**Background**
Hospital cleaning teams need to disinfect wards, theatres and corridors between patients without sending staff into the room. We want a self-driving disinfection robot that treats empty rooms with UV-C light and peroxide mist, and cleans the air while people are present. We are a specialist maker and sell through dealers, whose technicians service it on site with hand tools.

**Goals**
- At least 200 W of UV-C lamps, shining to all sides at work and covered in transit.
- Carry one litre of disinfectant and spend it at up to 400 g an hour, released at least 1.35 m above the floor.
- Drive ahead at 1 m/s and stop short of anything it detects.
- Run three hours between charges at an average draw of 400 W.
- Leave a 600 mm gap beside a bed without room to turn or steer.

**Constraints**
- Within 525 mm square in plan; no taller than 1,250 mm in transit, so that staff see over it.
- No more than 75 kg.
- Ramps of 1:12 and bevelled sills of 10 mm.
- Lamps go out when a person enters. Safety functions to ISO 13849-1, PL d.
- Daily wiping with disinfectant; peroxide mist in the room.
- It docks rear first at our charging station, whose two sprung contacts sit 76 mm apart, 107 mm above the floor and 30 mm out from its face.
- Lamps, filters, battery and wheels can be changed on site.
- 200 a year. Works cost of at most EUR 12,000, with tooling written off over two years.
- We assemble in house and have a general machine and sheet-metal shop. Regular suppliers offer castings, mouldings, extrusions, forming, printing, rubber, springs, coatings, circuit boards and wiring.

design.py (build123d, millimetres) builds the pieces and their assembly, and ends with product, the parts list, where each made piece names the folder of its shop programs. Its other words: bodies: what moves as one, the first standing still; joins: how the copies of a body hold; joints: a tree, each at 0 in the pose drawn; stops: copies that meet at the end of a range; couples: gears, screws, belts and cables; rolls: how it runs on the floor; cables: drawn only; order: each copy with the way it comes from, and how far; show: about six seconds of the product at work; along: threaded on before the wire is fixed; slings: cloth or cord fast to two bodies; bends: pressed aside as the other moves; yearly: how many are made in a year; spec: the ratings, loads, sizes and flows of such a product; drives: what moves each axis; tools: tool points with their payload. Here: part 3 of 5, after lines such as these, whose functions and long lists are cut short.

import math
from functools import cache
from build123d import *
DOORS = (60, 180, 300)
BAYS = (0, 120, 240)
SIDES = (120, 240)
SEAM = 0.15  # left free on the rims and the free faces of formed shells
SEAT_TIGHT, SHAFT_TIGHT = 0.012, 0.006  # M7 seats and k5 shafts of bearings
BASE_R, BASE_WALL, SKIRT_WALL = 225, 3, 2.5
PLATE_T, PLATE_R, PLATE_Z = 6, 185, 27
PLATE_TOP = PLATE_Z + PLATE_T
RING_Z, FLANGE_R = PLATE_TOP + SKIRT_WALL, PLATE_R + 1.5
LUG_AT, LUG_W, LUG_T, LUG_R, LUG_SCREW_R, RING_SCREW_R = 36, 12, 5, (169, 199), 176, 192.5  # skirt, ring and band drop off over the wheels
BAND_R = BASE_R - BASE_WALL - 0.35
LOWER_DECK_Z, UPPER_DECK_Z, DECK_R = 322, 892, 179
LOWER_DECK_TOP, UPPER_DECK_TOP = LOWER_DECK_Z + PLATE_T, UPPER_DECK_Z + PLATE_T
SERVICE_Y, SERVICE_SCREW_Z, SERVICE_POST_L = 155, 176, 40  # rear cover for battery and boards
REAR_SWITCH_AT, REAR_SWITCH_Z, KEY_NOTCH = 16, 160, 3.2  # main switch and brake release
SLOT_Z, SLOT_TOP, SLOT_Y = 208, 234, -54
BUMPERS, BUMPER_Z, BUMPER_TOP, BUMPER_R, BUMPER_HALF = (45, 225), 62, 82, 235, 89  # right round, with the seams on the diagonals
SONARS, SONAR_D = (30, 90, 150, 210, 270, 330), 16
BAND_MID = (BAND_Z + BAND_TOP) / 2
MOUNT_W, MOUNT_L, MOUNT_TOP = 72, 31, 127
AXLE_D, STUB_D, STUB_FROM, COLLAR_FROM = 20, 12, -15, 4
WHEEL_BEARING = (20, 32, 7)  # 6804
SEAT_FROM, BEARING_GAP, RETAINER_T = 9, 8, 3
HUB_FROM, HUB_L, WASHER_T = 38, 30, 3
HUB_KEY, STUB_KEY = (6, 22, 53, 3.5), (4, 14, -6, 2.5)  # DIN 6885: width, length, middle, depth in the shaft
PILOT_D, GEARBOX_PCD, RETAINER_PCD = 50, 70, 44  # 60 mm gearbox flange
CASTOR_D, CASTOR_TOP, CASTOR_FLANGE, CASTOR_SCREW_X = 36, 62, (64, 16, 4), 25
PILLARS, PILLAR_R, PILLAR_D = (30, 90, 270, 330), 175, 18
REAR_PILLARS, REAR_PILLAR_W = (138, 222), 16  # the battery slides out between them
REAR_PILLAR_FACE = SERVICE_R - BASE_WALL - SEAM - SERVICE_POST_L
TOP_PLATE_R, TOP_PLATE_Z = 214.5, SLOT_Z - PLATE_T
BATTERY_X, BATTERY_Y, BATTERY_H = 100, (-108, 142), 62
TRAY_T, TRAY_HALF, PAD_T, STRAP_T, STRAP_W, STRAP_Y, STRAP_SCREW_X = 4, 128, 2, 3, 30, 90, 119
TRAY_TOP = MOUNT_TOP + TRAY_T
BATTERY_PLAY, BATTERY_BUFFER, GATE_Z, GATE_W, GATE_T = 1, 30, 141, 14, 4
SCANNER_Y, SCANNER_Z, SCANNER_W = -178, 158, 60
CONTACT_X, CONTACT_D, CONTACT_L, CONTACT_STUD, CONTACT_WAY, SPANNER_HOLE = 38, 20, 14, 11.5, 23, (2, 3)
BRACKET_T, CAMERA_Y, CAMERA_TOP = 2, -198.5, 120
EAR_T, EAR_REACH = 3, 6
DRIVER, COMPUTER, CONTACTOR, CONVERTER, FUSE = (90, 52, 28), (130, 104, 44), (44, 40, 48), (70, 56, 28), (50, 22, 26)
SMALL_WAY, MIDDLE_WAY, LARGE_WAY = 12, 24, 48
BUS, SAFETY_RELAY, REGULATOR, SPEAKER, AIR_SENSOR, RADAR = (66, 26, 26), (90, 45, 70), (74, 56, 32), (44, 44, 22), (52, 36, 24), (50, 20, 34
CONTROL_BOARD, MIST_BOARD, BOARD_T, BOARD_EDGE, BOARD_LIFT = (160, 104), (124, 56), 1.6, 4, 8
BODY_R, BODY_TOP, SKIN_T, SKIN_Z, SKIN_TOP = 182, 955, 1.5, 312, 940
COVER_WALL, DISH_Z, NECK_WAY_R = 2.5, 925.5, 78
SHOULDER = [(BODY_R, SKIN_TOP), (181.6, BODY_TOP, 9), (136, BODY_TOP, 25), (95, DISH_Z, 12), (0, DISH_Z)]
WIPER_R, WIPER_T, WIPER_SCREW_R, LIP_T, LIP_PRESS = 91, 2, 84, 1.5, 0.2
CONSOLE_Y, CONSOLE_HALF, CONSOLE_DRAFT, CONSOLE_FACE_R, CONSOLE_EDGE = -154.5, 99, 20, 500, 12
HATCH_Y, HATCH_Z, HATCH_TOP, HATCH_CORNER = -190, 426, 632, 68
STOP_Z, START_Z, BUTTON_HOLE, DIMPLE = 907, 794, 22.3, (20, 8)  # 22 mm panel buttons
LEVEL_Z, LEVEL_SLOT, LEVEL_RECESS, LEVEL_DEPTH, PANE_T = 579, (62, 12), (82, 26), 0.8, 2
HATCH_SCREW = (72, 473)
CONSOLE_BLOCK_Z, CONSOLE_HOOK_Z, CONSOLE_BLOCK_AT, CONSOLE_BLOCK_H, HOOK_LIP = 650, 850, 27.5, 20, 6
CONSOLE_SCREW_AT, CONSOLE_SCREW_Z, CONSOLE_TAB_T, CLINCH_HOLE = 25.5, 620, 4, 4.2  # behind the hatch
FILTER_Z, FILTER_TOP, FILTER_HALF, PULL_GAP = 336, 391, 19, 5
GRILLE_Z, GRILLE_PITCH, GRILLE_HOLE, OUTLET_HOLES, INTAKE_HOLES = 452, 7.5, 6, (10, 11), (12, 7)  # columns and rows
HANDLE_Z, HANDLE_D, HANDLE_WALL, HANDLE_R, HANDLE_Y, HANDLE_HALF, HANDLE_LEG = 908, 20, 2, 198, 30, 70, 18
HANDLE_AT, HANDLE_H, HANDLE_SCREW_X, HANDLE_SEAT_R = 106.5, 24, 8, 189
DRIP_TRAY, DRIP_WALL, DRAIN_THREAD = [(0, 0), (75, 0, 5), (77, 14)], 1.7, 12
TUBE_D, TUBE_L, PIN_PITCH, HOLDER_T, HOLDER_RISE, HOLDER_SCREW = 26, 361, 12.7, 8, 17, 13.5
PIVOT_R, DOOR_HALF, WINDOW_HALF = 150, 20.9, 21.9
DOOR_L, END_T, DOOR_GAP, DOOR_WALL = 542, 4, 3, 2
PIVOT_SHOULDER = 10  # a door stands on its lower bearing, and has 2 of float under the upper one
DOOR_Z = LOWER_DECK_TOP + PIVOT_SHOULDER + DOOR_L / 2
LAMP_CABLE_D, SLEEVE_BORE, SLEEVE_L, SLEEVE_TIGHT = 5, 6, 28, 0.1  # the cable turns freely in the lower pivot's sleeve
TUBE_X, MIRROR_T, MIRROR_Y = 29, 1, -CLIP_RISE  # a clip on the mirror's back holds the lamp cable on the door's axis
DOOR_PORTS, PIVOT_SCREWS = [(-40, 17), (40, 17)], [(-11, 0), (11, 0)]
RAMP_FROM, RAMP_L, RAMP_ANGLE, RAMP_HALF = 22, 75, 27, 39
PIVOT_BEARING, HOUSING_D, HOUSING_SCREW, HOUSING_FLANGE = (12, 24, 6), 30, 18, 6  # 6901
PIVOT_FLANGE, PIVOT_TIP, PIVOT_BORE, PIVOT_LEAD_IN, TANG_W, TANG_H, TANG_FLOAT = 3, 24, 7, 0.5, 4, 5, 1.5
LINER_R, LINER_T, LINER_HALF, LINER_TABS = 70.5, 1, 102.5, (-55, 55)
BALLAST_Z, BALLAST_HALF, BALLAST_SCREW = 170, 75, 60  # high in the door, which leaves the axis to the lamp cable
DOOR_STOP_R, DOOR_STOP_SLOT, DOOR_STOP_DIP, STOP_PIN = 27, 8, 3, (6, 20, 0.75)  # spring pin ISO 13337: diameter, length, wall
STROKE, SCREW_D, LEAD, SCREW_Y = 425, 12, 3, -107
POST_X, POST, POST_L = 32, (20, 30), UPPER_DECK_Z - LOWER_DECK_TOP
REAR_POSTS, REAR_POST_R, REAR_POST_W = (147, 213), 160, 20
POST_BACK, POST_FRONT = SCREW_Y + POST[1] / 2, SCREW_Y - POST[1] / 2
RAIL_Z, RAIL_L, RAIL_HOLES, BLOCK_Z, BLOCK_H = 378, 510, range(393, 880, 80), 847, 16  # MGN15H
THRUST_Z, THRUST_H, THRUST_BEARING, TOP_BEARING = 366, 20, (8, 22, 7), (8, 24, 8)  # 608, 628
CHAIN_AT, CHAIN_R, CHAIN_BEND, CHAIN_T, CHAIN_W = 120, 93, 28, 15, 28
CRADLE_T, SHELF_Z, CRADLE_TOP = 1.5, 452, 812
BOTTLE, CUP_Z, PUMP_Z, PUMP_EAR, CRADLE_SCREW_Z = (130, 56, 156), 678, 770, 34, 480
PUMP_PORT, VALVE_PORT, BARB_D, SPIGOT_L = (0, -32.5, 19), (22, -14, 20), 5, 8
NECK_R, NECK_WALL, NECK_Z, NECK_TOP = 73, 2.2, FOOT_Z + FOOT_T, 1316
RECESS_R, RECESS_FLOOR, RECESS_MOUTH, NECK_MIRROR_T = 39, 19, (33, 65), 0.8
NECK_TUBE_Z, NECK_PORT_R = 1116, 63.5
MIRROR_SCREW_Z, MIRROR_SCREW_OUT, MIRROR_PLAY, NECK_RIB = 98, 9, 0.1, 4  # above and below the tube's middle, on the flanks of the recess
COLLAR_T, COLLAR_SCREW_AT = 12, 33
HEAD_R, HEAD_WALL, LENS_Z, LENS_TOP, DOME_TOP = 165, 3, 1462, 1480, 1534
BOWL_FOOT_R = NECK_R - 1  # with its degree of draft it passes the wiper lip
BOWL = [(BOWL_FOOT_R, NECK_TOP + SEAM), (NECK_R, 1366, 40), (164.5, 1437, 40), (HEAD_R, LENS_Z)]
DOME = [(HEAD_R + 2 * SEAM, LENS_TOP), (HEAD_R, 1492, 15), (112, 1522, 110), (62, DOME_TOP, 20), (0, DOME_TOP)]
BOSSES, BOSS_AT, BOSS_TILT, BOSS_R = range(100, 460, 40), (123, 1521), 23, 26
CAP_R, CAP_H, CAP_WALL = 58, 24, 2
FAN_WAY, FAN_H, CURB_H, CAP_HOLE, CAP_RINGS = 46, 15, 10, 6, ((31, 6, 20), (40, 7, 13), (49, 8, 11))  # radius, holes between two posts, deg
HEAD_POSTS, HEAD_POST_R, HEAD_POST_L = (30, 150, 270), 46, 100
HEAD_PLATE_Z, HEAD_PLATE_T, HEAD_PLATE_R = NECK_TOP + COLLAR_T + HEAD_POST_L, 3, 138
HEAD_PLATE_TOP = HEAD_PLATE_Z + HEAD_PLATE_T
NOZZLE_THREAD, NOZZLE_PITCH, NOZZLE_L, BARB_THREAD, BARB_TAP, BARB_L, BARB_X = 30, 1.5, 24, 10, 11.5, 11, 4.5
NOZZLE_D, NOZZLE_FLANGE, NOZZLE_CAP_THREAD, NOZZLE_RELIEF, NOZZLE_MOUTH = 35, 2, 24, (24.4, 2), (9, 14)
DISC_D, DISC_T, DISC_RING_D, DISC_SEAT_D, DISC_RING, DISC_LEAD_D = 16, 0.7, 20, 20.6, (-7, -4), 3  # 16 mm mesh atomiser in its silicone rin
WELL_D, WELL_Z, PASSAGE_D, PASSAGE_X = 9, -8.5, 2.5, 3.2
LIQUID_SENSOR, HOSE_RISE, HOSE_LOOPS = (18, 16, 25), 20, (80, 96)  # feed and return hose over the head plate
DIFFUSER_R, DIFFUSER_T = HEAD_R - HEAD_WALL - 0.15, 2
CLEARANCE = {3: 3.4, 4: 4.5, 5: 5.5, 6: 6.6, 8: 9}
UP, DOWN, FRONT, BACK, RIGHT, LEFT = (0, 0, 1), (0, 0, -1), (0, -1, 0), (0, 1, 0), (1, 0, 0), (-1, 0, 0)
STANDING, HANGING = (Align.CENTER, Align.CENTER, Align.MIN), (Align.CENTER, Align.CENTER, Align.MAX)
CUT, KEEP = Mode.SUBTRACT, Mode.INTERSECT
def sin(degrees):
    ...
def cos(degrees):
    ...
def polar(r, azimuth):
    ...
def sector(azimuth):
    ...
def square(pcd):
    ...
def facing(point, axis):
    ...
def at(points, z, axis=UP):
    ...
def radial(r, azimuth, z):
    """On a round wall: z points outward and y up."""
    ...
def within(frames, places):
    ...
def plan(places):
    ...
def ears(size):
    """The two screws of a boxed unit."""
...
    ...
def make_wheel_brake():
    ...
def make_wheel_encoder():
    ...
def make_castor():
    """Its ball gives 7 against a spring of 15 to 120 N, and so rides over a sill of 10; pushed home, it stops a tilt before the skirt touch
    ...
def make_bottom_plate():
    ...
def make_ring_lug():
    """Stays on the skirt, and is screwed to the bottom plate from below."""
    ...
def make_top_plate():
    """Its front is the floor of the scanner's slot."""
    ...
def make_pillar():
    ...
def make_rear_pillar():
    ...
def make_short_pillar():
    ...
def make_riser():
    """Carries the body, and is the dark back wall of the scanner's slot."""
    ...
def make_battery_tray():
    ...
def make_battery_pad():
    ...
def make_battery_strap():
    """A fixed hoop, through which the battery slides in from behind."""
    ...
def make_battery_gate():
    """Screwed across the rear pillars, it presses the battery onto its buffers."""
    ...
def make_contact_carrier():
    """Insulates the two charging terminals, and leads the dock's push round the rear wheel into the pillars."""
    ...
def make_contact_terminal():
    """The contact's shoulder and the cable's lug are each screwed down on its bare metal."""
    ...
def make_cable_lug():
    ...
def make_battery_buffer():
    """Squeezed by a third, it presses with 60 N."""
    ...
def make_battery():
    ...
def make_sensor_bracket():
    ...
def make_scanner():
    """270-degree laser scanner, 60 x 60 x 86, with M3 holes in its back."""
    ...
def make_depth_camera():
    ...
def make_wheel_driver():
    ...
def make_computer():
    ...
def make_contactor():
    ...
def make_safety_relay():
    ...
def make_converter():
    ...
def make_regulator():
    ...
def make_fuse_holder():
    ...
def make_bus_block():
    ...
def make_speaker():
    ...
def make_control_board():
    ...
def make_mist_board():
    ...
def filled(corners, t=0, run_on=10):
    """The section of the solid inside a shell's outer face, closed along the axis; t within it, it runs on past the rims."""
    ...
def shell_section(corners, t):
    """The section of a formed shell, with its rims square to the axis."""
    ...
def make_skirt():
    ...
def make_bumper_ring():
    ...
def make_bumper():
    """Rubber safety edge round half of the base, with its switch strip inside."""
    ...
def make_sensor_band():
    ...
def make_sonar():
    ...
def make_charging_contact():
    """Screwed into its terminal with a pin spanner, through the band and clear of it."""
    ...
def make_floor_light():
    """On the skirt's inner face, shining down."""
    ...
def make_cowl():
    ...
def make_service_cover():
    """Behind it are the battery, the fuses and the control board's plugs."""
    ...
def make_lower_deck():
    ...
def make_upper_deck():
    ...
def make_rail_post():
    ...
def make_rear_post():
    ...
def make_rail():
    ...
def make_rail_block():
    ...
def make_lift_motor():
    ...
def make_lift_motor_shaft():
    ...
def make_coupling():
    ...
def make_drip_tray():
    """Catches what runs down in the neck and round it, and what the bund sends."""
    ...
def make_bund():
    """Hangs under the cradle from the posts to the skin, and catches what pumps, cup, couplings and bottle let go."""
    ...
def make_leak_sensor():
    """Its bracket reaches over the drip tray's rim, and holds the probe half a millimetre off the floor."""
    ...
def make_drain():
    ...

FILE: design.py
# ---------------------------------------------------------------- lamps and doors

@cache
def make_tube():
    """Drawn on its holders' base line."""
    end, r = TUBE_L / 2, TUBE_D / 2
    with BuildPart() as part:
        with Locations((0, -HOLDER_RISE)):
            Cylinder(r, TUBE_L - 32)
            Cylinder(r - 0.8, TUBE_L - 0.2)
        rod(2.4, -end - 6, end + 6, [(side * PIN_PITCH / 2, -HOLDER_RISE) for side in (-1, 1)])
    return part.part


@cache
def make_lamp_holder():
    """G13: the pins go in by the slot and lock with a quarter turn."""
    with BuildPart() as part:
        slab((-12, 12), (-HOLDER_RISE, 0), (0, HOLDER_T))
        rod(24, 0, HOLDER_T, [(0, -HOLDER_RISE)])
        slab((-7, 7), (-2.5, 0), (HOLDER_T, HOLDER_SCREW + 4.5))
        rod(PIN_PITCH + 2.45, 0, 6.5, [(0, -HOLDER_RISE)], CUT)
        slab((-1.4, 1.4), (-HOLDER_RISE - 13, -HOLDER_RISE), (0, 6.5), CUT)
        drilled([HOLDER_SEAT], CLEARANCE[3], 2.5)
    return part.part


def holder_holes(lamps, d, reach):
    """A screw hole and a lead hole under each holder."""
    pierced(within(within(lamps, TUBE_ENDS), [HOLDER_SEAT]), d, reach + 2.5)
    pierced(within(within(lamps, TUBE_ENDS), [HOLDER_LEAD]), 5.6, reach)


@cache
def door_section():
    """The door's skin, with two ribs, their screw ports and the ledges for the mirror."""
    with BuildSketch() as sketch:
        with Locations((0, -PIVOT_R)):
            Circle(BODY_R)
            Circle(BODY_R - DOOR_WALL, mode=CUT)
        add(outline([(0, -PIVOT_R), *mirrored([(200 * sin(DOOR_HALF), 200 * cos(DOOR_HALF) - PIVOT_R)])]), mode=KEEP)
        for x, y in DOOR_PORTS:
            s = math.copysign(1, x)
            add(outline([(s * 23, MIRROR_Y), (x + s * 1.25, MIRROR_Y), (x + s * 1.25, 26), (x - s * 1.25, 26.5), (x - s * 1.25, MIRROR_Y + 4, 1.5), (s * 23, MIRROR_Y + 4)]))
        with Locations(*DOOR_PORTS):
            Circle(4.2)
            Circle(1.65, mode=CUT)
    return sketch.sketch


@cache
def make_door():
    with BuildPart() as part:
        extrude(door_section(), DOOR_L / 2, both=True)
        drilled(within(DOOR_ENDS, at(DOOR_PORTS, 0)), 4, 14)
        holder_holes(DOOR_LAMPS, 3, 8)
    return part.part


@cache
def make_door_end():
    with BuildPart() as part:
        with BuildSketch():
            with Locations((0, 12)):
                Circle(65.5)
            with Locations((0, -PIVOT_R)):
                Circle(BODY_R, mode=KEEP)
        extrude(amount=END_T)
        rod(15.2, 0, END_T, mode=CUT)
        # The stop pin runs in this slot, behind the pivot cover, and ends the half turn 2 degrees past open and shut
        swept(ring_section(DOOR_STOP_R - DOOR_STOP_SLOT / 2, DOOR_STOP_R + DOOR_STOP_SLOT / 2, 0, END_T), 0, 90, CUT)
        rod(DOOR_STOP_SLOT, 0, END_T, [(side * DOOR_STOP_R, 0) for side in (-1, 1)], CUT)
        drilled(at(PIVOT_SCREWS, END_T), 3, END_T)
        countersunk(at(DOOR_PORTS, END_T), 4, END_T)
    return part.part


@cache
def make_door_mirror():
    half = DOOR_L / 2 - 1
    with BuildPart() as part:
        extrude(strip(mirrored([(-62, 15), (-45, MIRROR_Y - MIRROR_T, 2.5)]), MIRROR_T), half, both=True)
        for side in (-1, 1):
            slab((-17, 17), (-6, 0), (side * (half - 24), side * half), CUT)
        holder_holes(DOOR_LAMPS, CLEARANCE[3], 4)
        drilled([facing((0, MIRROR_Y, BALLAST_Z + side * BALLAST_SCREW), BACK) for side in (-1, 1)], CLEARANCE[3], MIRROR_T)
        drilled([DOOR_CLIP], 4, MIRROR_T)  # for a flush clinch stud
    return part.part


@cache
def make_pivot_cover():
    """The sloping mirror that hides a pivot; it lies under the holders' feet."""
    t, base = MIRROR_T, MIRROR_Y - MIRROR_T
    slope = Pos(0, base - t, RAMP_FROM) * Rot(RAMP_ANGLE, 0, 0)
    tip = (slope * Pos(0, 0, RAMP_L)).position
    start, deep = 20, base - 0.5 - tip.Y - 2 * t * cos(RAMP_ANGLE)
    cheek = [(2 * t, start), (start * sin(RAMP_ANGLE) / cos(RAMP_ANGLE) + 0.5, start), (2 * t + deep * cos(RAMP_ANGLE), RAMP_L - deep * sin(RAMP_ANGLE)), (2 * t, RAMP_L)]
    with BuildPart() as part:
        extrude(Plane.YZ * strip([(tip.Y, tip.Z), (base - t, RAMP_FROM, 1.5), (base - t, -3)], t), RAMP_HALF, both=True)
        channel = strip(mirrored([(-RAMP_HALF - 2 * t, 2 * t + 1), (-RAMP_HALF - 2 * t, 0, 2 * t)]), t)
        extrude(slope * Pos(0, 0, start) * (channel - Pos(0, 2 * t + 5) * outline(ring_section(-60, 60, -5, 5))), RAMP_L - start)
        for x in (-RAMP_HALF - 2 * t, RAMP_HALF + t):
            extrude(slope * (Plane.YZ.offset(x) * outline(cheek)), t)
        pierced(within(DOOR_LAMPS, [HOLDER_SEAT]), CLEARANCE[3], 6)
        pierced(within(DOOR_LAMPS, [HOLDER_LEAD]), 5.6, 3)
    return part.part


@cache
def make_door_ballast():
    with BuildPart() as part:
        slab((-19, 19), (0, 22), (-BALLAST_HALF, BALLAST_HALF))
        chamfer(part.edges().filter_by(Axis.Z), 2)
        drilled([facing((0, 0, side * BALLAST_SCREW), FRONT) for side in (-1, 1)], 3, 7)
    return part.part

@cache
def make_pivot():
    """Hollow for the lamps' lead, and slotted for the servo's tang."""
    shoulder, r = PIVOT_SHOULDER, PIVOT_BEARING[0] / 2
    with BuildPart() as part:
        turned([(PIVOT_BORE / 2, PIVOT_LEAD_IN - PIVOT_FLANGE), (PIVOT_BORE / 2 + PIVOT_LEAD_IN, -PIVOT_FLANGE), (15, -PIVOT_FLANGE), (15, 0), (7.5, 0), (7.5, shoulder), (r, shoulder),
                (r, PIVOT_TIP - 0.5), (r - 0.5, PIVOT_TIP), (PIVOT_BORE / 2, PIVOT_TIP)])
        slab((-TANG_W / 2, TANG_W / 2), (-r, r), (PIVOT_TIP - TANG_H, PIVOT_TIP), CUT)
        drilled(at(PIVOT_SCREWS, 0), CLEARANCE[3], PIVOT_FLANGE)
    return part.part


@cache
def make_pivot_sleeve():
    """Keeps the lamp cable off the pivot's edges."""
    bore, r = SLEEVE_BORE / 2, (PIVOT_BORE + SLEEVE_TIGHT) / 2
    with BuildPart() as part:
        turned([(bore, -SLEEVE_L), (r - 0.3, -SLEEVE_L), (r, 0.6 - SLEEVE_L), (r, 0), (r + 2, 0), (r + 2, 1.5), (bore, 1.5)])
    return part.part


@cache
def make_pivot_housing():
    seat, r = (PIVOT_BEARING[1] - SEAT_TIGHT) / 2, HOUSING_D / 2
    with BuildPart() as part:
        turned([(seat + 0.4, 0), (r - 0.5, 0), (r, 0.5), (r, PLATE_T), (22.5, PLATE_T), (22.5, HOUSING_TOP), (10.2, HOUSING_TOP), (10.2, PLATE_T), (seat, PLATE_T), (seat, 0.4)])
        drilled(HOUSING_SCREWS, CLEARANCE[4], HOUSING_FLANGE)
    return part.part


@cache
def make_door_servo():
    with BuildPart() as part:
        extrude(outline([(-14, -14, 4), (14, -14, 4), (14, 40, 4), (-14, 40, 4)]), 34)
        slab((-HOUSING_SCREW - 4.5, HOUSING_SCREW + 4.5), (-6, 6), (0, EAR_T))
        rod(20.3, -0.8, 0)
        rod(12.1, -0.8, 8, mode=CUT)
        rod(15, -0.8, TANG_FLOAT, mode=CUT)
        rod(16.2, 5, 8, mode=CUT)
        drilled([Pos(side * HOUSING_SCREW, 0, EAR_T) for side in (-1, 1)], CLEARANCE[4], EAR_T)
    return part.part


@cache
def make_door_servo_output():
    """Drawn from the pivot's tip, which floats on its tang."""
    with BuildPart() as part:
        rod(12, TANG_FLOAT, 7.9)
        rod(16, 5.1, 7.9)
        slab((0.02 - TANG_W / 2, TANG_W / 2 - 0.02), (-5.5, 5.5), (TANG_FLOAT - TANG_H, TANG_FLOAT))
        rod(PIVOT_BORE - 0.2, -12, TANG_FLOAT)
    return part.part


@cache
def make_bay_liner():
    half = POST_L / 2
    with BuildPart() as part:
        swept(ring_section(LINER_R, LINER_R + LINER_T, -half, half), 180, LINER_HALF)
        for a in LINER_TABS:
            swept(ring_section(LINER_R, LINER_R + LINER_T, -half - 5, half + 5), 180 + a, 2.4)
    return part.part


# ---------------------------------------------------------------- body shells

GRILLE = [place for a in SIDES for place in perforation(OUTLET_HOLES, a, GRILLE_Z)]
CONSOLE_SCREWS = [radial(BODY_R, side * CONSOLE_SCREW_AT, CONSOLE_SCREW_Z) for side in (1, -1)]
INSERT_D, INSERT_L, HATCH_SEAT = 4, 6, COVER_WALL + 0.2  # M3 heat-set inserts


@cache
def make_body_skin():
    """One rolled sheet; its welded seam is ground flush."""
    door = DOOR_L / 2 + END_T + DOOR_GAP
    windows = [(a, WINDOW_HALF, DOOR_Z - door, DOOR_Z + door) for a in DOORS]
    windows += [(a, FILTER_HALF + 0.3, FILTER_Z - 1, FILTER_TOP + PULL_GAP) for a in SIDES]
    windows += [(0, 21.5, SHELF_Z - 3, CRADLE_TOP + 10), (0, 31, CONSOLE_HOOK_Z - CONSOLE_BLOCK_H / 2 - 0.5, SKIN_TOP)]  # to bottle, pumps and buttons
    with BuildPart() as part:
        turned(ring_section(BODY_R - SKIN_T, BODY_R, SKIN_Z, SKIN_TOP))
        for azimuth, half, z0, z1 in windows:
            swept(ring_section(BODY_R - 5, BODY_R + 5, z0, z1), azimuth, half, CUT)
        pierced(GRILLE, GRILLE_HOLE, 4)
        pierced([AIR_PORT], MIDDLE_WAY, 4)
        pierced(CONSOLE_SCREWS, CLINCH_HOLE, 4)
        pierced(within(HANDLES_AT, [facing((side * HANDLE_SCREW_X, -BODY_R, 0), FRONT) for side in (-1, 1)]), 6, 4)
    return part.part


@cache
def make_shoulder():
    with BuildPart() as part:
        turned(shell_section(SHOULDER, COVER_WALL))
        rod(2 * NECK_WAY_R, UPPER_DECK_Z, BODY_TOP, mode=CUT)
        slab((-BODY_R, BODY_R), (-BODY_R - 1, CONSOLE_Y + 0.3), (UPPER_DECK_Z, BODY_TOP + 1), CUT)
        drilled(at(WIPER_SCREWS, DISH_Z), CLEARANCE[4], COVER_WALL)
    return part.part


@cache
def make_wiper():
    """Clamps the lip, and stands 5 off the neck."""
    with BuildPart() as part:
        turned(ring_section(NECK_WAY_R, WIPER_R, 0, WIPER_T))
        drilled(at(WIPER_SCREWS, WIPER_T), CLEARANCE[4], WIPER_T)
    return part.part


@cache
def make_wiper_lip():
    """Wipes the neck, and closes on the head's cone when the neck is down. What runs down in the lamp recesses ends in the drip tray."""
    with BuildPart() as part:
        turned(ring_section(NECK_R - LIP_PRESS, WIPER_R, 0, LIP_T))
        drilled(at(WIPER_SCREWS, LIP_T), CLEARANCE[4], LIP_T)
    return part.part


def console_plan(t, back):
    """The console's drafted flanks, t inside their outer faces, from y = back forward."""
    x = lambda y: CONSOLE_HALF - t / cos(CONSOLE_DRAFT) + (y - CONSOLE_Y) * sin(CONSOLE_DRAFT) / cos(CONSOLE_DRAFT)
    return outline(mirrored([(x(back), back), (x(-230), -230)]))


@cache
def console_form(t=0):
    """The solid within the console's outer face, or t inside it; it runs on past the rims."""
    back, low = CONSOLE_Y + 8 + t, HATCH_TOP - 10 - t
    with BuildPart() as part:
        extrude(Pos(0, 0, low) * console_plan(t, back), 400)
        with Locations(FACE * Pos(0, 0, -CONSOLE_FACE_R) * Rot(90, 0, 0)):
            Cylinder(CONSOLE_FACE_R - t, 1000, mode=KEEP)
        with Locations(FACET * Pos(0, 0, -t)):
            Box(400, 600, 100, align=STANDING, mode=CUT)
        proud = part.edges().filter_by(lambda e: e.center().Y < back - 1 and e.center().Z > low + 1)
        fillet(proud, CONSOLE_EDGE - t)
        r, deep = DIMPLE
        with Locations(STOP_AT * Pos(0, 0, -t)):
            Cone(r + 0.41 * t, r + 0.41 * t + deep + 4, deep + 4, align=STANDING, mode=CUT)
    return part.part


@cache
def make_console():
    with BuildPart() as part:
        add(console_form())
        add(console_form(COVER_WALL), mode=CUT)
        slab((-120, 120), (-250, CONSOLE_Y), (HATCH_TOP + 0.4, 1000), KEEP)
        pierced([START_AT, STOP_AT], BUTTON_HOLE, 6)
    return part.part


def flank_block():
    """What is bonded into the console's flank."""
    half = CONSOLE_BLOCK_H / 2
    extrude(console_plan(COVER_WALL + 0.1, CONSOLE_Y), half, both=True)
    slab((75, 100), (-174, CONSOLE_Y), (-half, half), KEEP)
    rod(2 * BODY_R, -half, half, mode=CUT)


@cache
def make_console_block():
    """Its tab reaches down behind the hatch, where it is screwed to the skin from the front; a tab each way lets it serve both sides."""
    reach = CONSOLE_BLOCK_Z - CONSOLE_SCREW_Z
    with BuildPart() as part:
        flank_block()
        swept(ring_section(BODY_R, BODY_R + CONSOLE_TAB_T, -reach - 7, reach + 7), CONSOLE_SCREW_AT, 2.2)
        pierced([radial(BODY_R, CONSOLE_SCREW_AT, side * reach) for side in (-1, 1)], CLEARANCE[3], 6)
    return part.part


@cache
def make_console_hook():
    """Hangs over the sill of the skin's upper window; a lip each way lets it serve both sides."""
    half, r = CONSOLE_BLOCK_H / 2, BODY_R - SKIN_T - 0.3
    lip = [(BODY_R + 2, half), (r, half), (r, half + HOOK_LIP / 2), (r - 1, half + HOOK_LIP), (r - 4, half + HOOK_LIP)]
    with BuildPart() as part:
        flank_block()
        swept(lip + [(x, -z) for x, z in lip[::-1]], CONSOLE_BLOCK_AT - 0.7, 1.8)
    return part.part


def hatch_plan(grow, top):
    half, r = CONSOLE_HALF + grow, HATCH_CORNER + grow
    return outline([(-half, top), (-half, HATCH_Z - grow, r), (half, HATCH_Z - grow, r), (half, top)])


@cache
def hatch_form(t=0):
    """The solid within the hatch's outer face, or t inside it, with the body's round that its lip lies on."""
    grow, top = 8 * sin(CONSOLE_DRAFT) / cos(CONSOLE_DRAFT) - t / cos(CONSOLE_DRAFT), HATCH_TOP + 40 + t
    with BuildPart() as part:
        extrude(Plane.XZ.offset(-CONSOLE_Y - 8) * hatch_plan(grow, top + 20), 60, taper=CONSOLE_DRAFT)
        rod(2 * (CONSOLE_FACE_R - t), 300, top, [(0, HATCH_Y + CONSOLE_FACE_R)], KEEP)
        fillet(part.edges().filter_by(lambda e: max(v.Y for v in e.vertices()) < -170 and e.center().Z < top - 1), CONSOLE_EDGE - t)
        rod(2 * (BODY_R + 0.1 + COVER_WALL - t), HATCH_Z - 30 - t, top)
    return part.part


@cache
def make_bottle_hatch():
    with BuildPart() as part:
        add(hatch_form())
        add(hatch_form(COVER_WALL), mode=CUT)
        extrude(Plane.XZ.offset(-CONSOLE_Y) * hatch_plan(0.5, HATCH_TOP - 0.4), 60, mode=KEEP)
        for (length, width), depth in ((LEVEL_RECESS, LEVEL_DEPTH), (LEVEL_SLOT, 5)):
            with BuildSketch(Plane.XZ.offset(-HATCH_Y)):
                with Locations((0, LEVEL_Z)):
                    SlotOverall(length, width, rotation=90)
            extrude(amount=-depth, mode=CUT)
        pierced(HATCH_SCREWS, CLEARANCE[3], 4)
    return part.part


@cache
def make_hatch_block():
    """Bonded onto the skin, for the hatch's screw."""
    with BuildPart() as part:
        extrude(outline([(67, HATCH_Y), (75, HATCH_Y), (75, -180), (80, -172), (80, CONSOLE_Y), (67, CONSOLE_Y)]), 5, both=True)
        rod(2 * (CONSOLE_FACE_R - COVER_WALL - 0.1), -10, 10, [(0, HATCH_Y + CONSOLE_FACE_R)], KEEP)
        rod(2 * BODY_R + 0.2, -10, 10, mode=CUT)
        drilled([Pos(0, 0, -HATCH_SCREW[1]) * HATCH_SCREWS[0]], INSERT_D, HATCH_SEAT + INSERT_L + 1.5)
    return part.part


@cache
def make_level_pane():
    """Its upper end tucks behind the console and holds the hatch's top."""
    with BuildPart() as part:
        slab((-11, 11), (0, PANE_T), (LEVEL_Z - 40, HATCH_TOP + 6))
    return part.part


@cache
def make_stop_button():
    with BuildPart() as part:
        turned([(0, -34), (10, -34), (10, -14), (11, -14), (11, 0), (14.5, 0), (14.5, 3), (9, 3), (9, 6), (15, 6), (15, 13, 4), (0, 14)])
    return part.part


@cache
def make_start_button():
    with BuildPart() as part:
        turned([(0, -30), (9, -30), (9, -14), (11, -14), (11, 0), (14, 0), (13, 2), (10, 2), (10, 3, 0.8), (0, 3)])
    return part.part


@cache
def make_key_switch():
    """For a 22 mm panel hole with a notch."""
    with BuildPart() as part:
        turned([(0, -30), (9, -30), (9, -14), (11, -14), (11, 0), (14, 0), (13, 3), (8, 3), (8, 4, 0.5), (0, 4)])
        rod(KEY_NOTCH - 0.2, -2.5, 0, [(0, BUTTON_HOLE / 2)])
        slab((-1, 1), (-4.5, 4.5), (-12, 4), CUT)
    return part.part


def handle_end():
    """Where the hoop's arc ends in the right-hand bracket; z points out of the bore."""
    return facing((HANDLE_R * sin(HANDLE_HALF), HANDLE_Y + HANDLE_R * cos(HANDLE_HALF), 0), (-cos(HANDLE_HALF), sin(HANDLE_HALF), 0))


@cache
def make_handle():
    end = handle_end()
    knee, tip = end.position, (end * Pos(0, 0, -HANDLE_LEG)).position
    with BuildPart() as part:
        with BuildLine() as path:
            Line(tip, knee)
            ThreePointArc(knee, (0, HANDLE_Y + HANDLE_R), (-knee.X, knee.Y))
            Line((-knee.X, knee.Y), (-tip.X, tip.Y))
        with BuildSketch(Plane(origin=tip, z_dir=knee - tip)):
            Circle(HANDLE_D / 2)
            Circle(HANDLE_D / 2 - HANDLE_WALL, mode=CUT)
        sweep(path=path.wire())
    return part.part


@cache
def make_handle_bracket():
    mouth = sector(-HANDLE_AT) * handle_end()
    m, way = mouth.position, mouth.z_axis.direction
    side = Vector(way.Y, -way.X)
    corners = [m - side * 40, m + side * 13, m + side * 13 - way * 24]
    with BuildPart() as part:
        extrude(outline([(corners[0].X, corners[0].Y), (corners[1].X, corners[1].Y, 2), (corners[2].X, corners[2].Y, 25), (*polar(BODY_R + 4, -12), 3), polar(BODY_R - 10, -12)]), HANDLE_H / 2, both=True)
        rod(2 * BODY_R, -HANDLE_H, HANDLE_H, mode=CUT)
        drilled([mouth], HANDLE_D + 0.1, HANDLE_LEG + 1)
        for x in (-HANDLE_SCREW_X, HANDLE_SCREW_X):
            drilled([facing((x, -HANDLE_SEAT_R, 0), BACK)], 10, 40)
            drilled([facing((x, -HANDLE_SEAT_R, 0), FRONT)], CLEARANCE[5], 10)
    return part.part


@cache
def make_handle_block():
    with BuildPart() as part:
        slab((-23, 23), (-BODY_R, -160), (-10, 10))
        rod(2 * (BODY_R - SKIN_T - 0.1), -10, 10, mode=KEEP)
        pierced([facing((side * HANDLE_SCREW_X, -170, 0), FRONT) for side in (-1, 1)], 5, 15)
        drilled(at(HANDLE_BLOCK_SCREWS, 10), CLEARANCE[5], 20)
    return part.part


# ---------------------------------------------------------------- neck and head

def recess(reach):
    """Half of a lamp recess, from beyond its mouth to its floor."""
    x, r = RECESS_MOUTH
    return [(x + (x - RECESS_FLOOR) * reach, -r - (r - RECESS_R) * reach), (RECESS_FLOOR, -RECESS_R, 3)]


@cache
def neck_section():
    with BuildSketch() as hollow:
        Circle(NECK_R - NECK_WALL)
        for a in BAYS:
            add(sector(a) * outline(inset(mirrored(recess(0.6)), -NECK_WALL)), mode=CUT)
            add(sector(a) * outline(ring_section(-6, 6, -RECESS_R, NECK_RIB - RECESS_R)), mode=CUT)
            for side in (-1, 1):
                seat, out = flank(side, 0).position, flank(side, 0).z_axis.direction
                corners = [seat + out.cross(Vector(UP)) * across - out * deep for across, deep in ring_section(-4, 4, 0, NECK_RIB)]
                add(sector(a) * outline([(c.X, c.Y) for c in corners]), mode=CUT)
        with Locations(*[sector(a) * Pos(0, -NECK_PORT_R - 4) for a in DOORS]):
            SlotOverall(20, 12, rotation=90, mode=CUT)
    with BuildSketch() as sketch:
        Circle(NECK_R)
        for a in BAYS:
            add(sector(a) * outline(mirrored(recess(0.6))), mode=CUT)
        fillet(sketch.vertices().filter_by(lambda v: math.hypot(v.X, v.Y) > NECK_R - 0.1), 2)
        add(hollow.sketch, mode=CUT)
        with Locations(*NECK_PORTS):
            Circle(2.5, mode=CUT)
    return sketch.sketch


@cache
def make_neck():
    length = NECK_TOP - NECK_Z
    with BuildPart() as part:
        extrude(neck_section(), length)
        drilled(at(NECK_PORTS, 0, DOWN) + at(NECK_PORTS, length), 6, 18)
        holder_holes([Pos(0, 0, -NECK_Z) * lamp for lamp in NECK_LAMPS], 3, 7)
        drilled(within([Pos(0, 0, -NECK_Z) * p for p in RECESSES], MIRROR_SCREWS), 3, NECK_RIB)
    return part.part


@cache
def make_neck_mirror():
    line = [(x, y + RECESS_R + NECK_MIRROR_T, *r) for x, y, *r in mirrored(recess(-0.08))]
    with BuildPart() as part:
        extrude(Pos(0, 0, NECK_Z + 1 - NECK_TUBE_Z) * strip([(c[0] - math.copysign(MIRROR_PLAY, c[0]), *c[1:]) for c in line], NECK_MIRROR_T), NECK_TOP - NECK_Z - 1.5)
        holder_holes([Pos()], CLEARANCE[3], 3)
        pierced(within([Pos(0, RECESS_R + NECK_MIRROR_T)], MIRROR_SCREWS), CLEARANCE[3], 3)
    return part.part


@cache
def make_neck_ballast():
    with BuildPart() as part:
        cased(NECK_BALLAST)
    return part.part


@cache
def make_neck_collar():
    r = BOWL_FOOT_R - HEAD_WALL - 0.35
    with BuildPart() as part:
        turned([(24, 0), (r, 0), (r, COLLAR_T - 1), (r - 1, COLLAR_T), (25, COLLAR_T), (24, COLLAR_T - 1)])
        drilled(at(NECK_PORTS, COLLAR_T), CLEARANCE[6], COLLAR_T)
        drilled(at(HEAD_POST_SPOTS, COLLAR_T), 5, COLLAR_T)
        tapped([radial(r, a, COLLAR_T / 2) for a in COLLAR_SCREWS], 3, 7)
    return part.part


@cache
def make_head_bowl():
    with BuildPart() as part:
        turned(shell_section(BOWL, HEAD_WALL))
        countersunk(BOWL_SCREWS, 3, 6)
    return part.part


@cache
def make_light_lens():
    with BuildPart() as part:
        turned(ring_section(HEAD_R - HEAD_WALL, HEAD_R, LENS_Z + SEAM, LENS_TOP - SEAM))
    return part.part


@cache
def make_diffuser():
    """Also the spigot that lines up bowl, lens and dome."""
    with BuildPart() as part:
        turned(ring_section(DIFFUSER_R - DIFFUSER_T, DIFFUSER_R, LENS_Z - 5, LENS_TOP + 3))
    return part.part


@cache
def make_light_strip():
    with BuildPart() as part:
        swept(ring_section(DIFFUSER_R - DIFFUSER_T - 2.5, DIFFUSER_R - DIFFUSER_T - 0.05, LENS_Z + 4, LENS_TOP - 4), 30, 178)
    return part.part


@cache
def dome_form(t=0):
    """The solid within the dome's outer face, or t inside it, with the nine nozzle bosses."""
    r, flare = BOSS_R - t * 0.58, 0.58
    with BuildPart() as boss:
        turned([(0, -t), (r, -t, HEAD_WALL + 1 - t), (r + (12 - t) * flare, -12), (0, -12)])
    with BuildPart() as part:
        turned(filled(DOME, t))
        with Locations(*BOSS_TOPS):
            add(boss.part)
    return part.part


@cache
def make_head_dome():
    with BuildPart() as part:
        add(dome_form())
        add(dome_form(HEAD_WALL), mode=CUT)
        for places, d in DOME_HOLES:
            pierced(places, d, 5)
        pierced([Pos(0, 0, DOME_TOP)], FAN_WAY, 5)
    return part.part


@cache
def make_mist_cap():
    """The many-holed outlet for the air that carries the mist up; its three screws also hold the dome down.
    What falls in is kept from the fan by a curb and the whole middle of the roof, and runs out by the weep holes."""
    outlets = [polar(r, a + 60 + (k - (count - 1) / 2) * step) for a in HEAD_POSTS for r, count, step in CAP_RINGS for k in range(count)]
    with BuildPart() as part:
        turned(shell_section([(CAP_R, 0), (CAP_R - 0.5, CAP_H, 4), (0, CAP_H)], CAP_WALL))
        revolve(Plane.XZ * strip([(FAN_WAY / 2, CURB_H), (FAN_WAY / 2, 0), (CAP_R - 1, 0)], CAP_WALL), Axis.Z)
        rod(14, 0, CAP_H - 1, HEAD_POST_SPOTS)
        rod(9, 0, CURB_H, FAN_SCREWS)
        drilled(at(HEAD_POST_SPOTS, CAP_H), 10, CAP_H - 4)
        drilled(at(HEAD_POST_SPOTS, 4), CLEARANCE[5], 4)
        drilled(at(FAN_SCREWS, 0, DOWN), INSERT_D, INSERT_L + 2)
        drilled(at(outlets, CAP_H), CAP_HOLE, CAP_WALL)
        pierced([radial(CAP_R, a + 60, CAP_WALL + 1.4) for a in HEAD_POSTS], 3, 3)
    return part.part


@cache
def make_nozzle():
    """The piezo disc drops into its seat, and the cap screws down on it; the liquid goes in by one barb, across the disc's back and out by the other.
    The leads leave by the seat's wall, outside the seal; their crimped contacts pass one by one. M30x1.5 through the dome."""
    r, rim, bore, relief, seat = (d / 2 for d in (NOZZLE_THREAD, NOZZLE_D, NOZZLE_CAP_THREAD, NOZZLE_RELIEF[0], DISC_SEAT_D))
    top, (floor, roof) = NOZZLE_FLANGE, DISC_RING
    with BuildPart() as part:
        turned([(bore + 0.3, top), (rim - 0.5, top), (rim, top - 0.5), (rim, 0), (r, 0), (r, 1 - NOZZLE_L), (r - 1, -NOZZLE_L), (0, -NOZZLE_L), (0, WELL_Z),
                (WELL_D / 2, WELL_Z), (WELL_D / 2, floor), (seat, floor), (seat, roof - 0.3), (seat + 0.3, roof), (relief, roof),
                (relief, roof + NOZZLE_RELIEF[1]), (bore, roof + NOZZLE_RELIEF[1]), (bore, top - 0.3)])
        tapped(NOZZLE_PORTS, 5, BARB_TAP)
        drilled(PASSAGES, PASSAGE_D, PASSAGE_L)
        drilled([DISC_LEAD], DISC_LEAD_D, NOZZLE_L + roof + 0.5)
    return part.part


@cache
def make_nozzle_cap():
    """M24x1, turned with a pin spanner from outside. It stops on the nozzle's shoulder, which sets the squeeze of the disc's ring."""
    r, (throat, mouth), top, roof = NOZZLE_CAP_THREAD / 2, NOZZLE_MOUTH, NOZZLE_FLANGE, DISC_RING[1]
    with BuildPart() as part:
        turned([(throat / 2, roof), (r - 0.6, roof), (r, roof + 0.6), (r, top - 0.6), (r - 0.6, top), (mouth / 2, top), (throat / 2, roof + 1)])
        drilled(at([(-9.2, 0), (9.2, 0)], top), *SPANNER_HOLE)
    return part.part


@cache
def make_mist_disc():
    """The steel mesh plate with its ceramic ring, drawn as one plate."""
    with BuildPart() as part:
        with Locations((0, 0, sum(DISC_RING) / 2)):
            Cylinder(DISC_D / 2, DISC_T)
    return part.part


@cache
def make_disc_ring():
    """Drawn as fitted: 3.6 high when free, it is squeezed by a sixth."""
    with BuildPart() as part:
        turned(ring_section(WELL_D / 2, DISC_RING_D / 2, *DISC_RING))
        add(make_mist_disc(), mode=CUT)
    return part.part


@cache
def make_head_plate():
    with BuildPart() as part:
        rod(2 * HEAD_PLATE_R, 0, HEAD_PLATE_T)
        for spots, d in ((HEAD_POST_SPOTS, CLEARANCE[5]), ([HEAD_WAY], MIDDLE_WAY), (plan(over(MIST_BOARD_AT, MIST_BOARD, 0)), 3),
                         (plan(within(RADARS_AT, ears(RADAR)) + within(LIQUID_SENSORS_AT, ears(LIQUID_SENSOR))), 4)):
            drilled(at(spots, HEAD_PLATE_T), d, HEAD_PLATE_T)
    return part.part


@cache
def make_radar():
    """Looks out through the head's plastic."""
    with BuildPart() as part:
        cased(RADAR)
    return part.part


@cache
def make_liquid_sensor():
    """The hose is pressed into its slot."""
    with BuildPart() as part:
        cased(LIQUID_SENSOR, 1)
        extrude(Plane.XZ * outline(mirrored([(3.1, LIQUID_SENSOR[2]), (3.1, HOSE_RISE - 3.1, 3)])), LIQUID_SENSOR[1], both=True, mode=CUT)
    return part.part


@cache
def make_barb():
    with BuildPart() as part:
        hexagon(7, 0, 3)
        turned([(0, -BARB_THREAD), (2.5, -BARB_THREAD), (2.5, BARB_L - 2), (2, BARB_L), (0, BARB_L)])
        rod(2.4, -BARB_THREAD, BARB_L, mode=CUT)
    return part.part


@cache
def make_mist_fan():
    with BuildPart() as part:
        with BuildSketch():
            RectangleRounded(50, 50, 4)
            Circle(23.5, mode=CUT)
        extrude(amount=FAN_H)
        rod(22, 0, FAN_H - 1)
        with PolarLocations(0, 2, angular_range=180):
            Box(48, 2.5, 2, align=STANDING)
        with Locations((0, 0, 8)):
            with PolarLocations(16, 7):
                Box(13, 11, 1, rotation=(35, 0, 0))
        drilled(at(FAN_SCREWS, FAN_H), CLEARANCE[3], FAN_H)
    return part.part


# ---------------------------------------------------------------- assembly

CHAIN_SECTOR = sector(CHAIN_AT)
ON_DOORS = within(PIVOTS, DOOR_ENDS)
DOOR_CLIPS = within(PIVOTS, [DOOR_CLIP])
DOOR_HOLDERS = within(within(PIVOTS, DOOR_LAMPS), TUBE_ENDS)
NECK_HOLDERS = within(NECK_LAMPS, TUBE_ENDS)
WHEEL_BEARINGS = within(AXLES, [Pos(0, 0, SEAT_FROM), Pos(0, 0, MOUNT_L - WHEEL_BEARING[2])])
THRUST_BEARINGS = [Pos(0, SCREW_Y, THRUST_Z + THRUST_H - k * THRUST_BEARING[2]) for k in (1, 2)]
TOP_BEARING_AT = Pos(0, SCREW_Y, UPPER_DECK_TOP - TOP_BEARING[2])
RAILS = [Pos(side * POST_X, POST_BACK) for side in (1, -1)]
PUMPS = [Pos(side * POST_X, POST_FRONT - CRADLE_T, PUMP_Z) for side in (1, -1)]
CUP_AT = Pos(0, POST_FRONT - CRADLE_T, CUP_Z)
(TEE_AT, VENT_AT), VALVE_AT = within(PUMPS, [Pos(PUMP_PORT)]), CUP_AT * Pos(VALVE_PORT)
CONNECTORS = within(PUMPS, [FLIP * Pos(PUMP_PORT)])
BOTTLE_AT = Pos(0, POST_FRONT - 4 - BOTTLE[1] / 2, SHELF_Z)
DRAINS_AT, FAN_AT = [Pos(0, 0, LOWER_DECK_TOP + DRIP_WALL), BUND_AT * BUND_DRAIN], Pos(0, 0, DOME_TOP - HEAD_WALL - FAN_H)
NOZZLES = within(BOSS_TOPS, [Pos(0, 0, SEAM)])
BARBS = within(NOZZLES, NOZZLE_PORTS)
MIRROR_SEATS = within(within(RECESSES, MIRROR_SCREWS), [Pos(0, 0, NECK_MIRROR_T + MIRROR_PLAY)])

BOARDS = ((CONTROL_AT, CONTROL_BOARD), (MIST_BOARD_AT, MIST_BOARD))

if __name__ == "__main__":
    assembly = Compound(children=[
        Pos(0, 0, PLATE_Z) * make_bottom_plate(),  # Bottom plate-1
        *[p * make_dowel() for p in at(DOWELS, PLATE_Z)],  # Dowel
        *[sector(a) * make_floor_light() for a in BAYS],  # Floor light
        *[p * make_castor() for p in CASTORS],  # Anti-tip castor
        *[p * make_button_screw(5, 10) for p in at(CASTOR_SCREWS, PLATE_Z - CASTOR_FLANGE[2], DOWN)],  # Castor screw
        *[Pos(*DRAIN_WAY, z) * make_grommet(SMALL_WAY, PLATE_T) for z in (PLATE_TOP, SLOT_Z)],  # Small grommet
        *[p * make_grommet(LARGE_WAY, PLATE_T) for p in at(CHASSIS_WAYS, SLOT_Z)],  # Large grommet
        *[p * make_grommet(MIDDLE_WAY, PLATE_T) for p in at(BODY_WAYS, LOWER_DECK_Z, DOWN) + at(BODY_WAYS + HOSE_WAYS, UPPER_DECK_TOP)
          + at(DECK_WAYS, LOWER_DECK_TOP) + at([HEAD_WAY], HEAD_PLATE_TOP) + [AIR_PORT]],  # Middle grommet
        Pos() * make_skirt(),  # Skirt-1
        Pos() * make_bumper_ring(),  # Bumper ring-1
        *[sector(a) * make_ring_lug() for a in LUGS],  # Ring lug
        *[p * make_button_screw(4, 12) for p in at(RING_SCREWS, RING_Z + BASE_WALL)],  # Ring screw
        *[p * make_button_screw(4, 10) for p in at(LUG_SCREWS, PLATE_Z - LUG_T, DOWN)],  # Lug screw
        *[sector(a) * make_bumper() for a in BUMPERS],  # Bumper
        *[p * make_wheel_mount() for p in AXLES],  # Wheel mount
        *[p * make_axle() for p in AXLES],  # Axle
        *[p * make_inner_ring(*WHEEL_BEARING) for p in WHEEL_BEARINGS],  # Wheel bearing inner ring
        *[p * make_outer_ring(*WHEEL_BEARING) for p in WHEEL_BEARINGS],  # Wheel bearing outer ring
        *[p * Pos(0, 0, SEAT_FROM + WHEEL_BEARING[2]) * make_inner_spacer() for p in AXLES],  # Inner spacer
        *[p * Pos(0, 0, SEAT_FROM + WHEEL_BEARING[2]) * make_outer_spacer() for p in AXLES],  # Outer spacer
        *[p * Pos(0, 0, MOUNT_L) * make_hub_spacer() for p in AXLES],  # Hub spacer
        *[p * Pos(0, 0, MOUNT_L) * make_bearing_retainer() for p in AXLES],  # Bearing retainer
        *[p * make_button_screw(4, 10) for p in within(AXLES, at(square(RETAINER_PCD), MOUNT_L + RETAINER_T))],  # Retainer screw
        *[p * Pos(0, AXLE_D / 2 - HUB_KEY[3], HUB_KEY[2]) * make_key(*HUB_KEY[:2]) for p in AXLES],  # Hub key
        *[p * Pos(0, STUB_D / 2 - STUB_KEY[3], STUB_KEY[2]) * make_key(*STUB_KEY[:2]) for p in AXLES],  # Stub key
        *[p * Pos(0, 0, HUB_FROM) * make_wheel_hub() for p in AXLES],  # Wheel hub
        *[p * Pos(0, 0, HUB_FROM) * row * make_roller_row() for p in AXLES for row in ROLLER_ROWS],  # Roller row
        *[p * Pos(0, 0, HUB_FROM + HUB_L) * make_wheel_washer() for p in AXLES],  # Wheel washer
        *[p * Pos(0, 0, HUB_FROM + HUB_L + WASHER_T) * make_button_screw(8, 16) for p in AXLES],  # Wheel screw
        *[p * make_gearbox() for p in AXLES],  # Gearbox
        *[p * make_gearbox_output() for p in AXLES],  # Gearbox output
        *[p * make_wheel_stator() for p in AXLES],  # Wheel stator
        *[p * make_wheel_rotor() for p in AXLES],  # Wheel rotor
        *[p * make_wheel_brake() for p in AXLES],  # Wheel brake
        *[p * make_wheel_encoder() for p in AXLES],  # Wheel encoder
        *[p * make_cap_screw(5, 16) for p in within(AXLES, at(square(GEARBOX_PCD), -8, DOWN))],  # Gearbox screw
        *[p * make_button_screw(8, 20) for p in at(MOUNT_SCREWS, PLATE_Z, DOWN)],  # Mount screw
        *[p * make_wheel_driver() for p in DRIVERS_AT],  # Wheel driver
        SPEAKER_AT * make_speaker(),  # Loudspeaker-1
        *[p * make_button_screw(4, 8) for p in within(DRIVERS_AT, ears(DRIVER)) + within([SPEAKER_AT], ears(SPEAKER))],  # Driver screw
        *[p * make_pillar() for p in at(PILLAR_SPOTS[:len(PILLARS)], PLATE_TOP)],  # Pillar
        *[sector(a) * Pos(0, REAR_PILLAR_W / 2 - REAR_PILLAR_FACE, PLATE_TOP) * make_rear_pillar() for a in REAR_PILLARS],  # Rear pillar
        *[p * make_button_screw(6, 20) for p in at(PILLAR_SPOTS, PLATE_Z, DOWN)],  # Pillar foot screw
        Pos(0, 0, MOUNT_TOP) * make_battery_tray(),  # Battery tray-1
        *[p * make_flat_screw(4, 12) for p in at(TRAY_SCREWS, TRAY_TOP)],  # Tray screw
        Pos(0, 0, TRAY_TOP) * make_battery_pad(),  # Battery pad-1
        Pos(0, 0, TRAY_TOP + PAD_T) * make_battery(),  # Battery-1
        Pos(0, STRAP_Y, TRAY_TOP) * make_battery_strap(),  # Battery strap-1
        *[facing((side * 40, BATTERY_Y[0], TRAY_TOP + 6 + BATTERY_BUFFER / 2), FRONT) * make_battery_buffer() for side in (-1, 1)],  # Battery buffer
        Pos() * make_battery_gate(),  # Battery gate-1
        *[p * make_button_screw(4, 12) for p in GATE_SCREWS],  # Gate screw
        *[p * make_button_screw(4, 8) for p in at(STRAP_SCREWS, TRAY_TOP + STRAP_T)],  # Strap screw
        Pos() * make_sensor_band(),  # Sensor band-1
        *[radial(BAND_R, a, BAND_MID) * make_sonar() for a in SONARS],  # Sonar
        Pos() * make_contact_carrier(),  # Contact carrier-1
        *[p * make_button_screw(4, 20) for p in CARRIER_SCREWS],  # Carrier screw
        *[p * make_contact_terminal() for p in TERMINALS],  # Contact terminal
        *[p * make_button_screw(4, 20) for p in TERMINAL_SCREWS],  # Terminal screw
        *[p * make_cable_lug() for p in CABLE_LUGS],  # Cable lug
        *[p * Pos(0, 0, 1) * make_button_screw(5, 10) for p in CABLE_LUGS],  # Cable lug screw
        *[p * make_charging_contact() for p in CONTACTS],  # Charging contact
        Pos(0, 0, TOP_PLATE_Z) * make_top_plate(),  # Top plate-1
        *[p * make_flat_screw(6, 20) for p in at(PILLAR_SPOTS, SLOT_Z)],  # Pillar head screw
        *[p * make_regulator() for p in REGULATORS_AT],  # Regulator
        *[p * make_button_screw(4, 8) for p in within(REGULATORS_AT, ears(REGULATOR))],  # Regulator screw
        Pos() * make_sensor_bracket(),  # Sensor bracket-1
        *[p * make_button_screw(4, 8) for p in at(BRACKET_SCREWS, TOP_PLATE_Z - BRACKET_T, DOWN)],  # Bracket screw
        Pos(0, CAMERA_Y, CAMERA_TOP) * make_depth_camera(),  # Depth camera-1
        *[p * make_button_screw(3, 6) for p in at(CAMERA_SCREWS, CAMERA_TOP + BRACKET_T)],  # Camera screw
        Pos(0, SCANNER_Y, SCANNER_Z) * make_scanner(),  # Laser scanner-1
        *[facing((x, SCANNER_Y + SCANNER_W / 2 + BRACKET_T, SCANNER_Z + z), BACK) * make_button_screw(3, 6) for x, z in SCANNER_SCREWS],  # Scanner screw
        *[p * make_riser() for p in RISERS_AT],  # Riser
        *[p * make_short_pillar() for p in at(STUB_SPOTS, SLOT_Z)],  # Short pillar
        *[p * make_button_screw(6, 20) for p in at(BAY_FEET, TOP_PLATE_Z, DOWN)],  # Riser foot screw
        COMPUTER_AT * make_computer(),  # Computer-1
        *[p * make_contactor() for p in (CONTACTOR_AT, LAMP_CONTACTOR_AT)],  # Contactor
        RELAY_AT * make_safety_relay(),  # Safety relay-1
        CONVERTER_AT * make_converter(),  # Converter-1
        FUSE_AT * make_fuse_holder(),  # Fuse holder-1
        BUS_AT * make_bus_block(),  # Distribution block-1
        *[p * make_button_screw(4, 8) for p in BAY_SCREWS],  # Bay screw
        CONTROL_AT * Pos(0, 0, BOARD_LIFT) * make_control_board(),  # Control board-1
        MIST_BOARD_AT * Pos(0, 0, BOARD_LIFT) * make_mist_board(),  # Mist board-1
        *[p * make_spacer(3, BOARD_LIFT, 5, 5) for frame, size in BOARDS for p in over(frame, size, 0)],  # Board spacer
        *[p * make_button_screw(3, 6) for frame, size in BOARDS for p in over(frame, size, BOARD_LIFT + BOARD_T)],  # Board screw
        Pos() * make_cowl(),  # Cowl-1
        *[p * make_flange_insert() for p in at(COWL_SCREWS, LOWER_DECK_Z - BASE_WALL)],  # Cowl insert
        *[p * make_button_screw(4, 12) for p in at(COWL_SCREWS, LOWER_DECK_TOP)],  # Cowl screw
        *[radial(REAR_PILLAR_FACE, a, SERVICE_SCREW_Z) * make_spacer(4, SERVICE_POST_L, 7, 6) for a in REAR_PILLARS],  # Service post
        Pos() * make_service_cover(),  # Service cover-1
        *[p * Pos(0, 0, 2 * SEAM) * make_button_screw(4, 10) for p in SERVICE_SCREWS],  # Service screw
        REAR_SWITCHES[0] * Pos(0, 0, 2 * SEAM) * make_key_switch(),  # Main switch-1
        REAR_SWITCHES[1] * Pos(0, 0, 2 * SEAM) * make_key_switch(),  # Brake release switch-1
        Pos(0, 0, LOWER_DECK_Z) * make_lower_deck(),  # Lower deck-1
        *[p * make_flat_screw(6, 20) for p in at(BAY_HEADS, LOWER_DECK_TOP)],  # Deck screw
        Pos(0, 0, LOWER_DECK_TOP) * make_drip_tray(),  # Drip tray-1
        BUND_AT * make_bund(),  # Bund-1
        *[p * make_button_screw(4, 10) for p in BUND_SCREWS],  # Bund screw
        *[p * make_drain() for p in DRAINS_AT],  # Drain fitting
        *[p * Pos(0, 0, -grip - 4) * make_nut(DRAIN_THREAD, 17, 4) for p, grip in zip(DRAINS_AT, (DRIP_WALL + PLATE_T, DRIP_WALL))],  # Drain nut
        LEAK_SENSOR_AT * make_leak_sensor(),  # Leak sensor-1
        LEAK_SENSOR_AT * Pos(0, 0, EAR_T) * make_button_screw(4, 8),  # Leak sensor screw-1
        Pos(0, 0, UPPER_DECK_Z) * make_upper_deck(),  # Upper deck-1
        *[Pos(side * POST_X, SCREW_Y, LOWER_DECK_TOP) * make_rail_post() for side in (1, -1)],  # Rail post
        *[sector(a) * Pos(0, -REAR_POST_R, LOWER_DECK_TOP) * make_rear_post() for a in REAR_POSTS],  # Rear post
        *[p * make_cap_screw(5, 16) for p in at(POST_SCREWS, LOWER_DECK_Z, DOWN) + at(POST_SCREWS, UPPER_DECK_TOP)],  # Post screw
        *[p * make_button_screw(6, 20) for p in at(REAR_POST_SPOTS, LOWER_DECK_Z, DOWN) + at(REAR_POST_SPOTS, UPPER_DECK_TOP)],  # Rear post screw
        *[p * Pos(0, 0, RAIL_Z) * make_rail() for p in RAILS],  # Rail
        *[p * facing((0, 5.5, z), BACK) * make_cap_screw(3, 12) for p in RAILS for z in RAIL_HOLES],  # Rail screw
        *[p * Pos(0, 0, BLOCK_Z) * make_rail_block() for p in RAILS],  # Rail block
        Pos(0, SCREW_Y, LOWER_DECK_Z) * make_lift_motor(),  # Lift motor-1
        Pos(0, SCREW_Y, LOWER_DECK_Z) * make_lift_motor_shaft(),  # Lift motor shaft-1
        *[p * make_button_screw(3, 10) for p in at(MOTOR_SCREWS, LOWER_DECK_TOP)],  # Lift motor screw
        COUPLING_AT * make_coupling(),  # Coupling-1
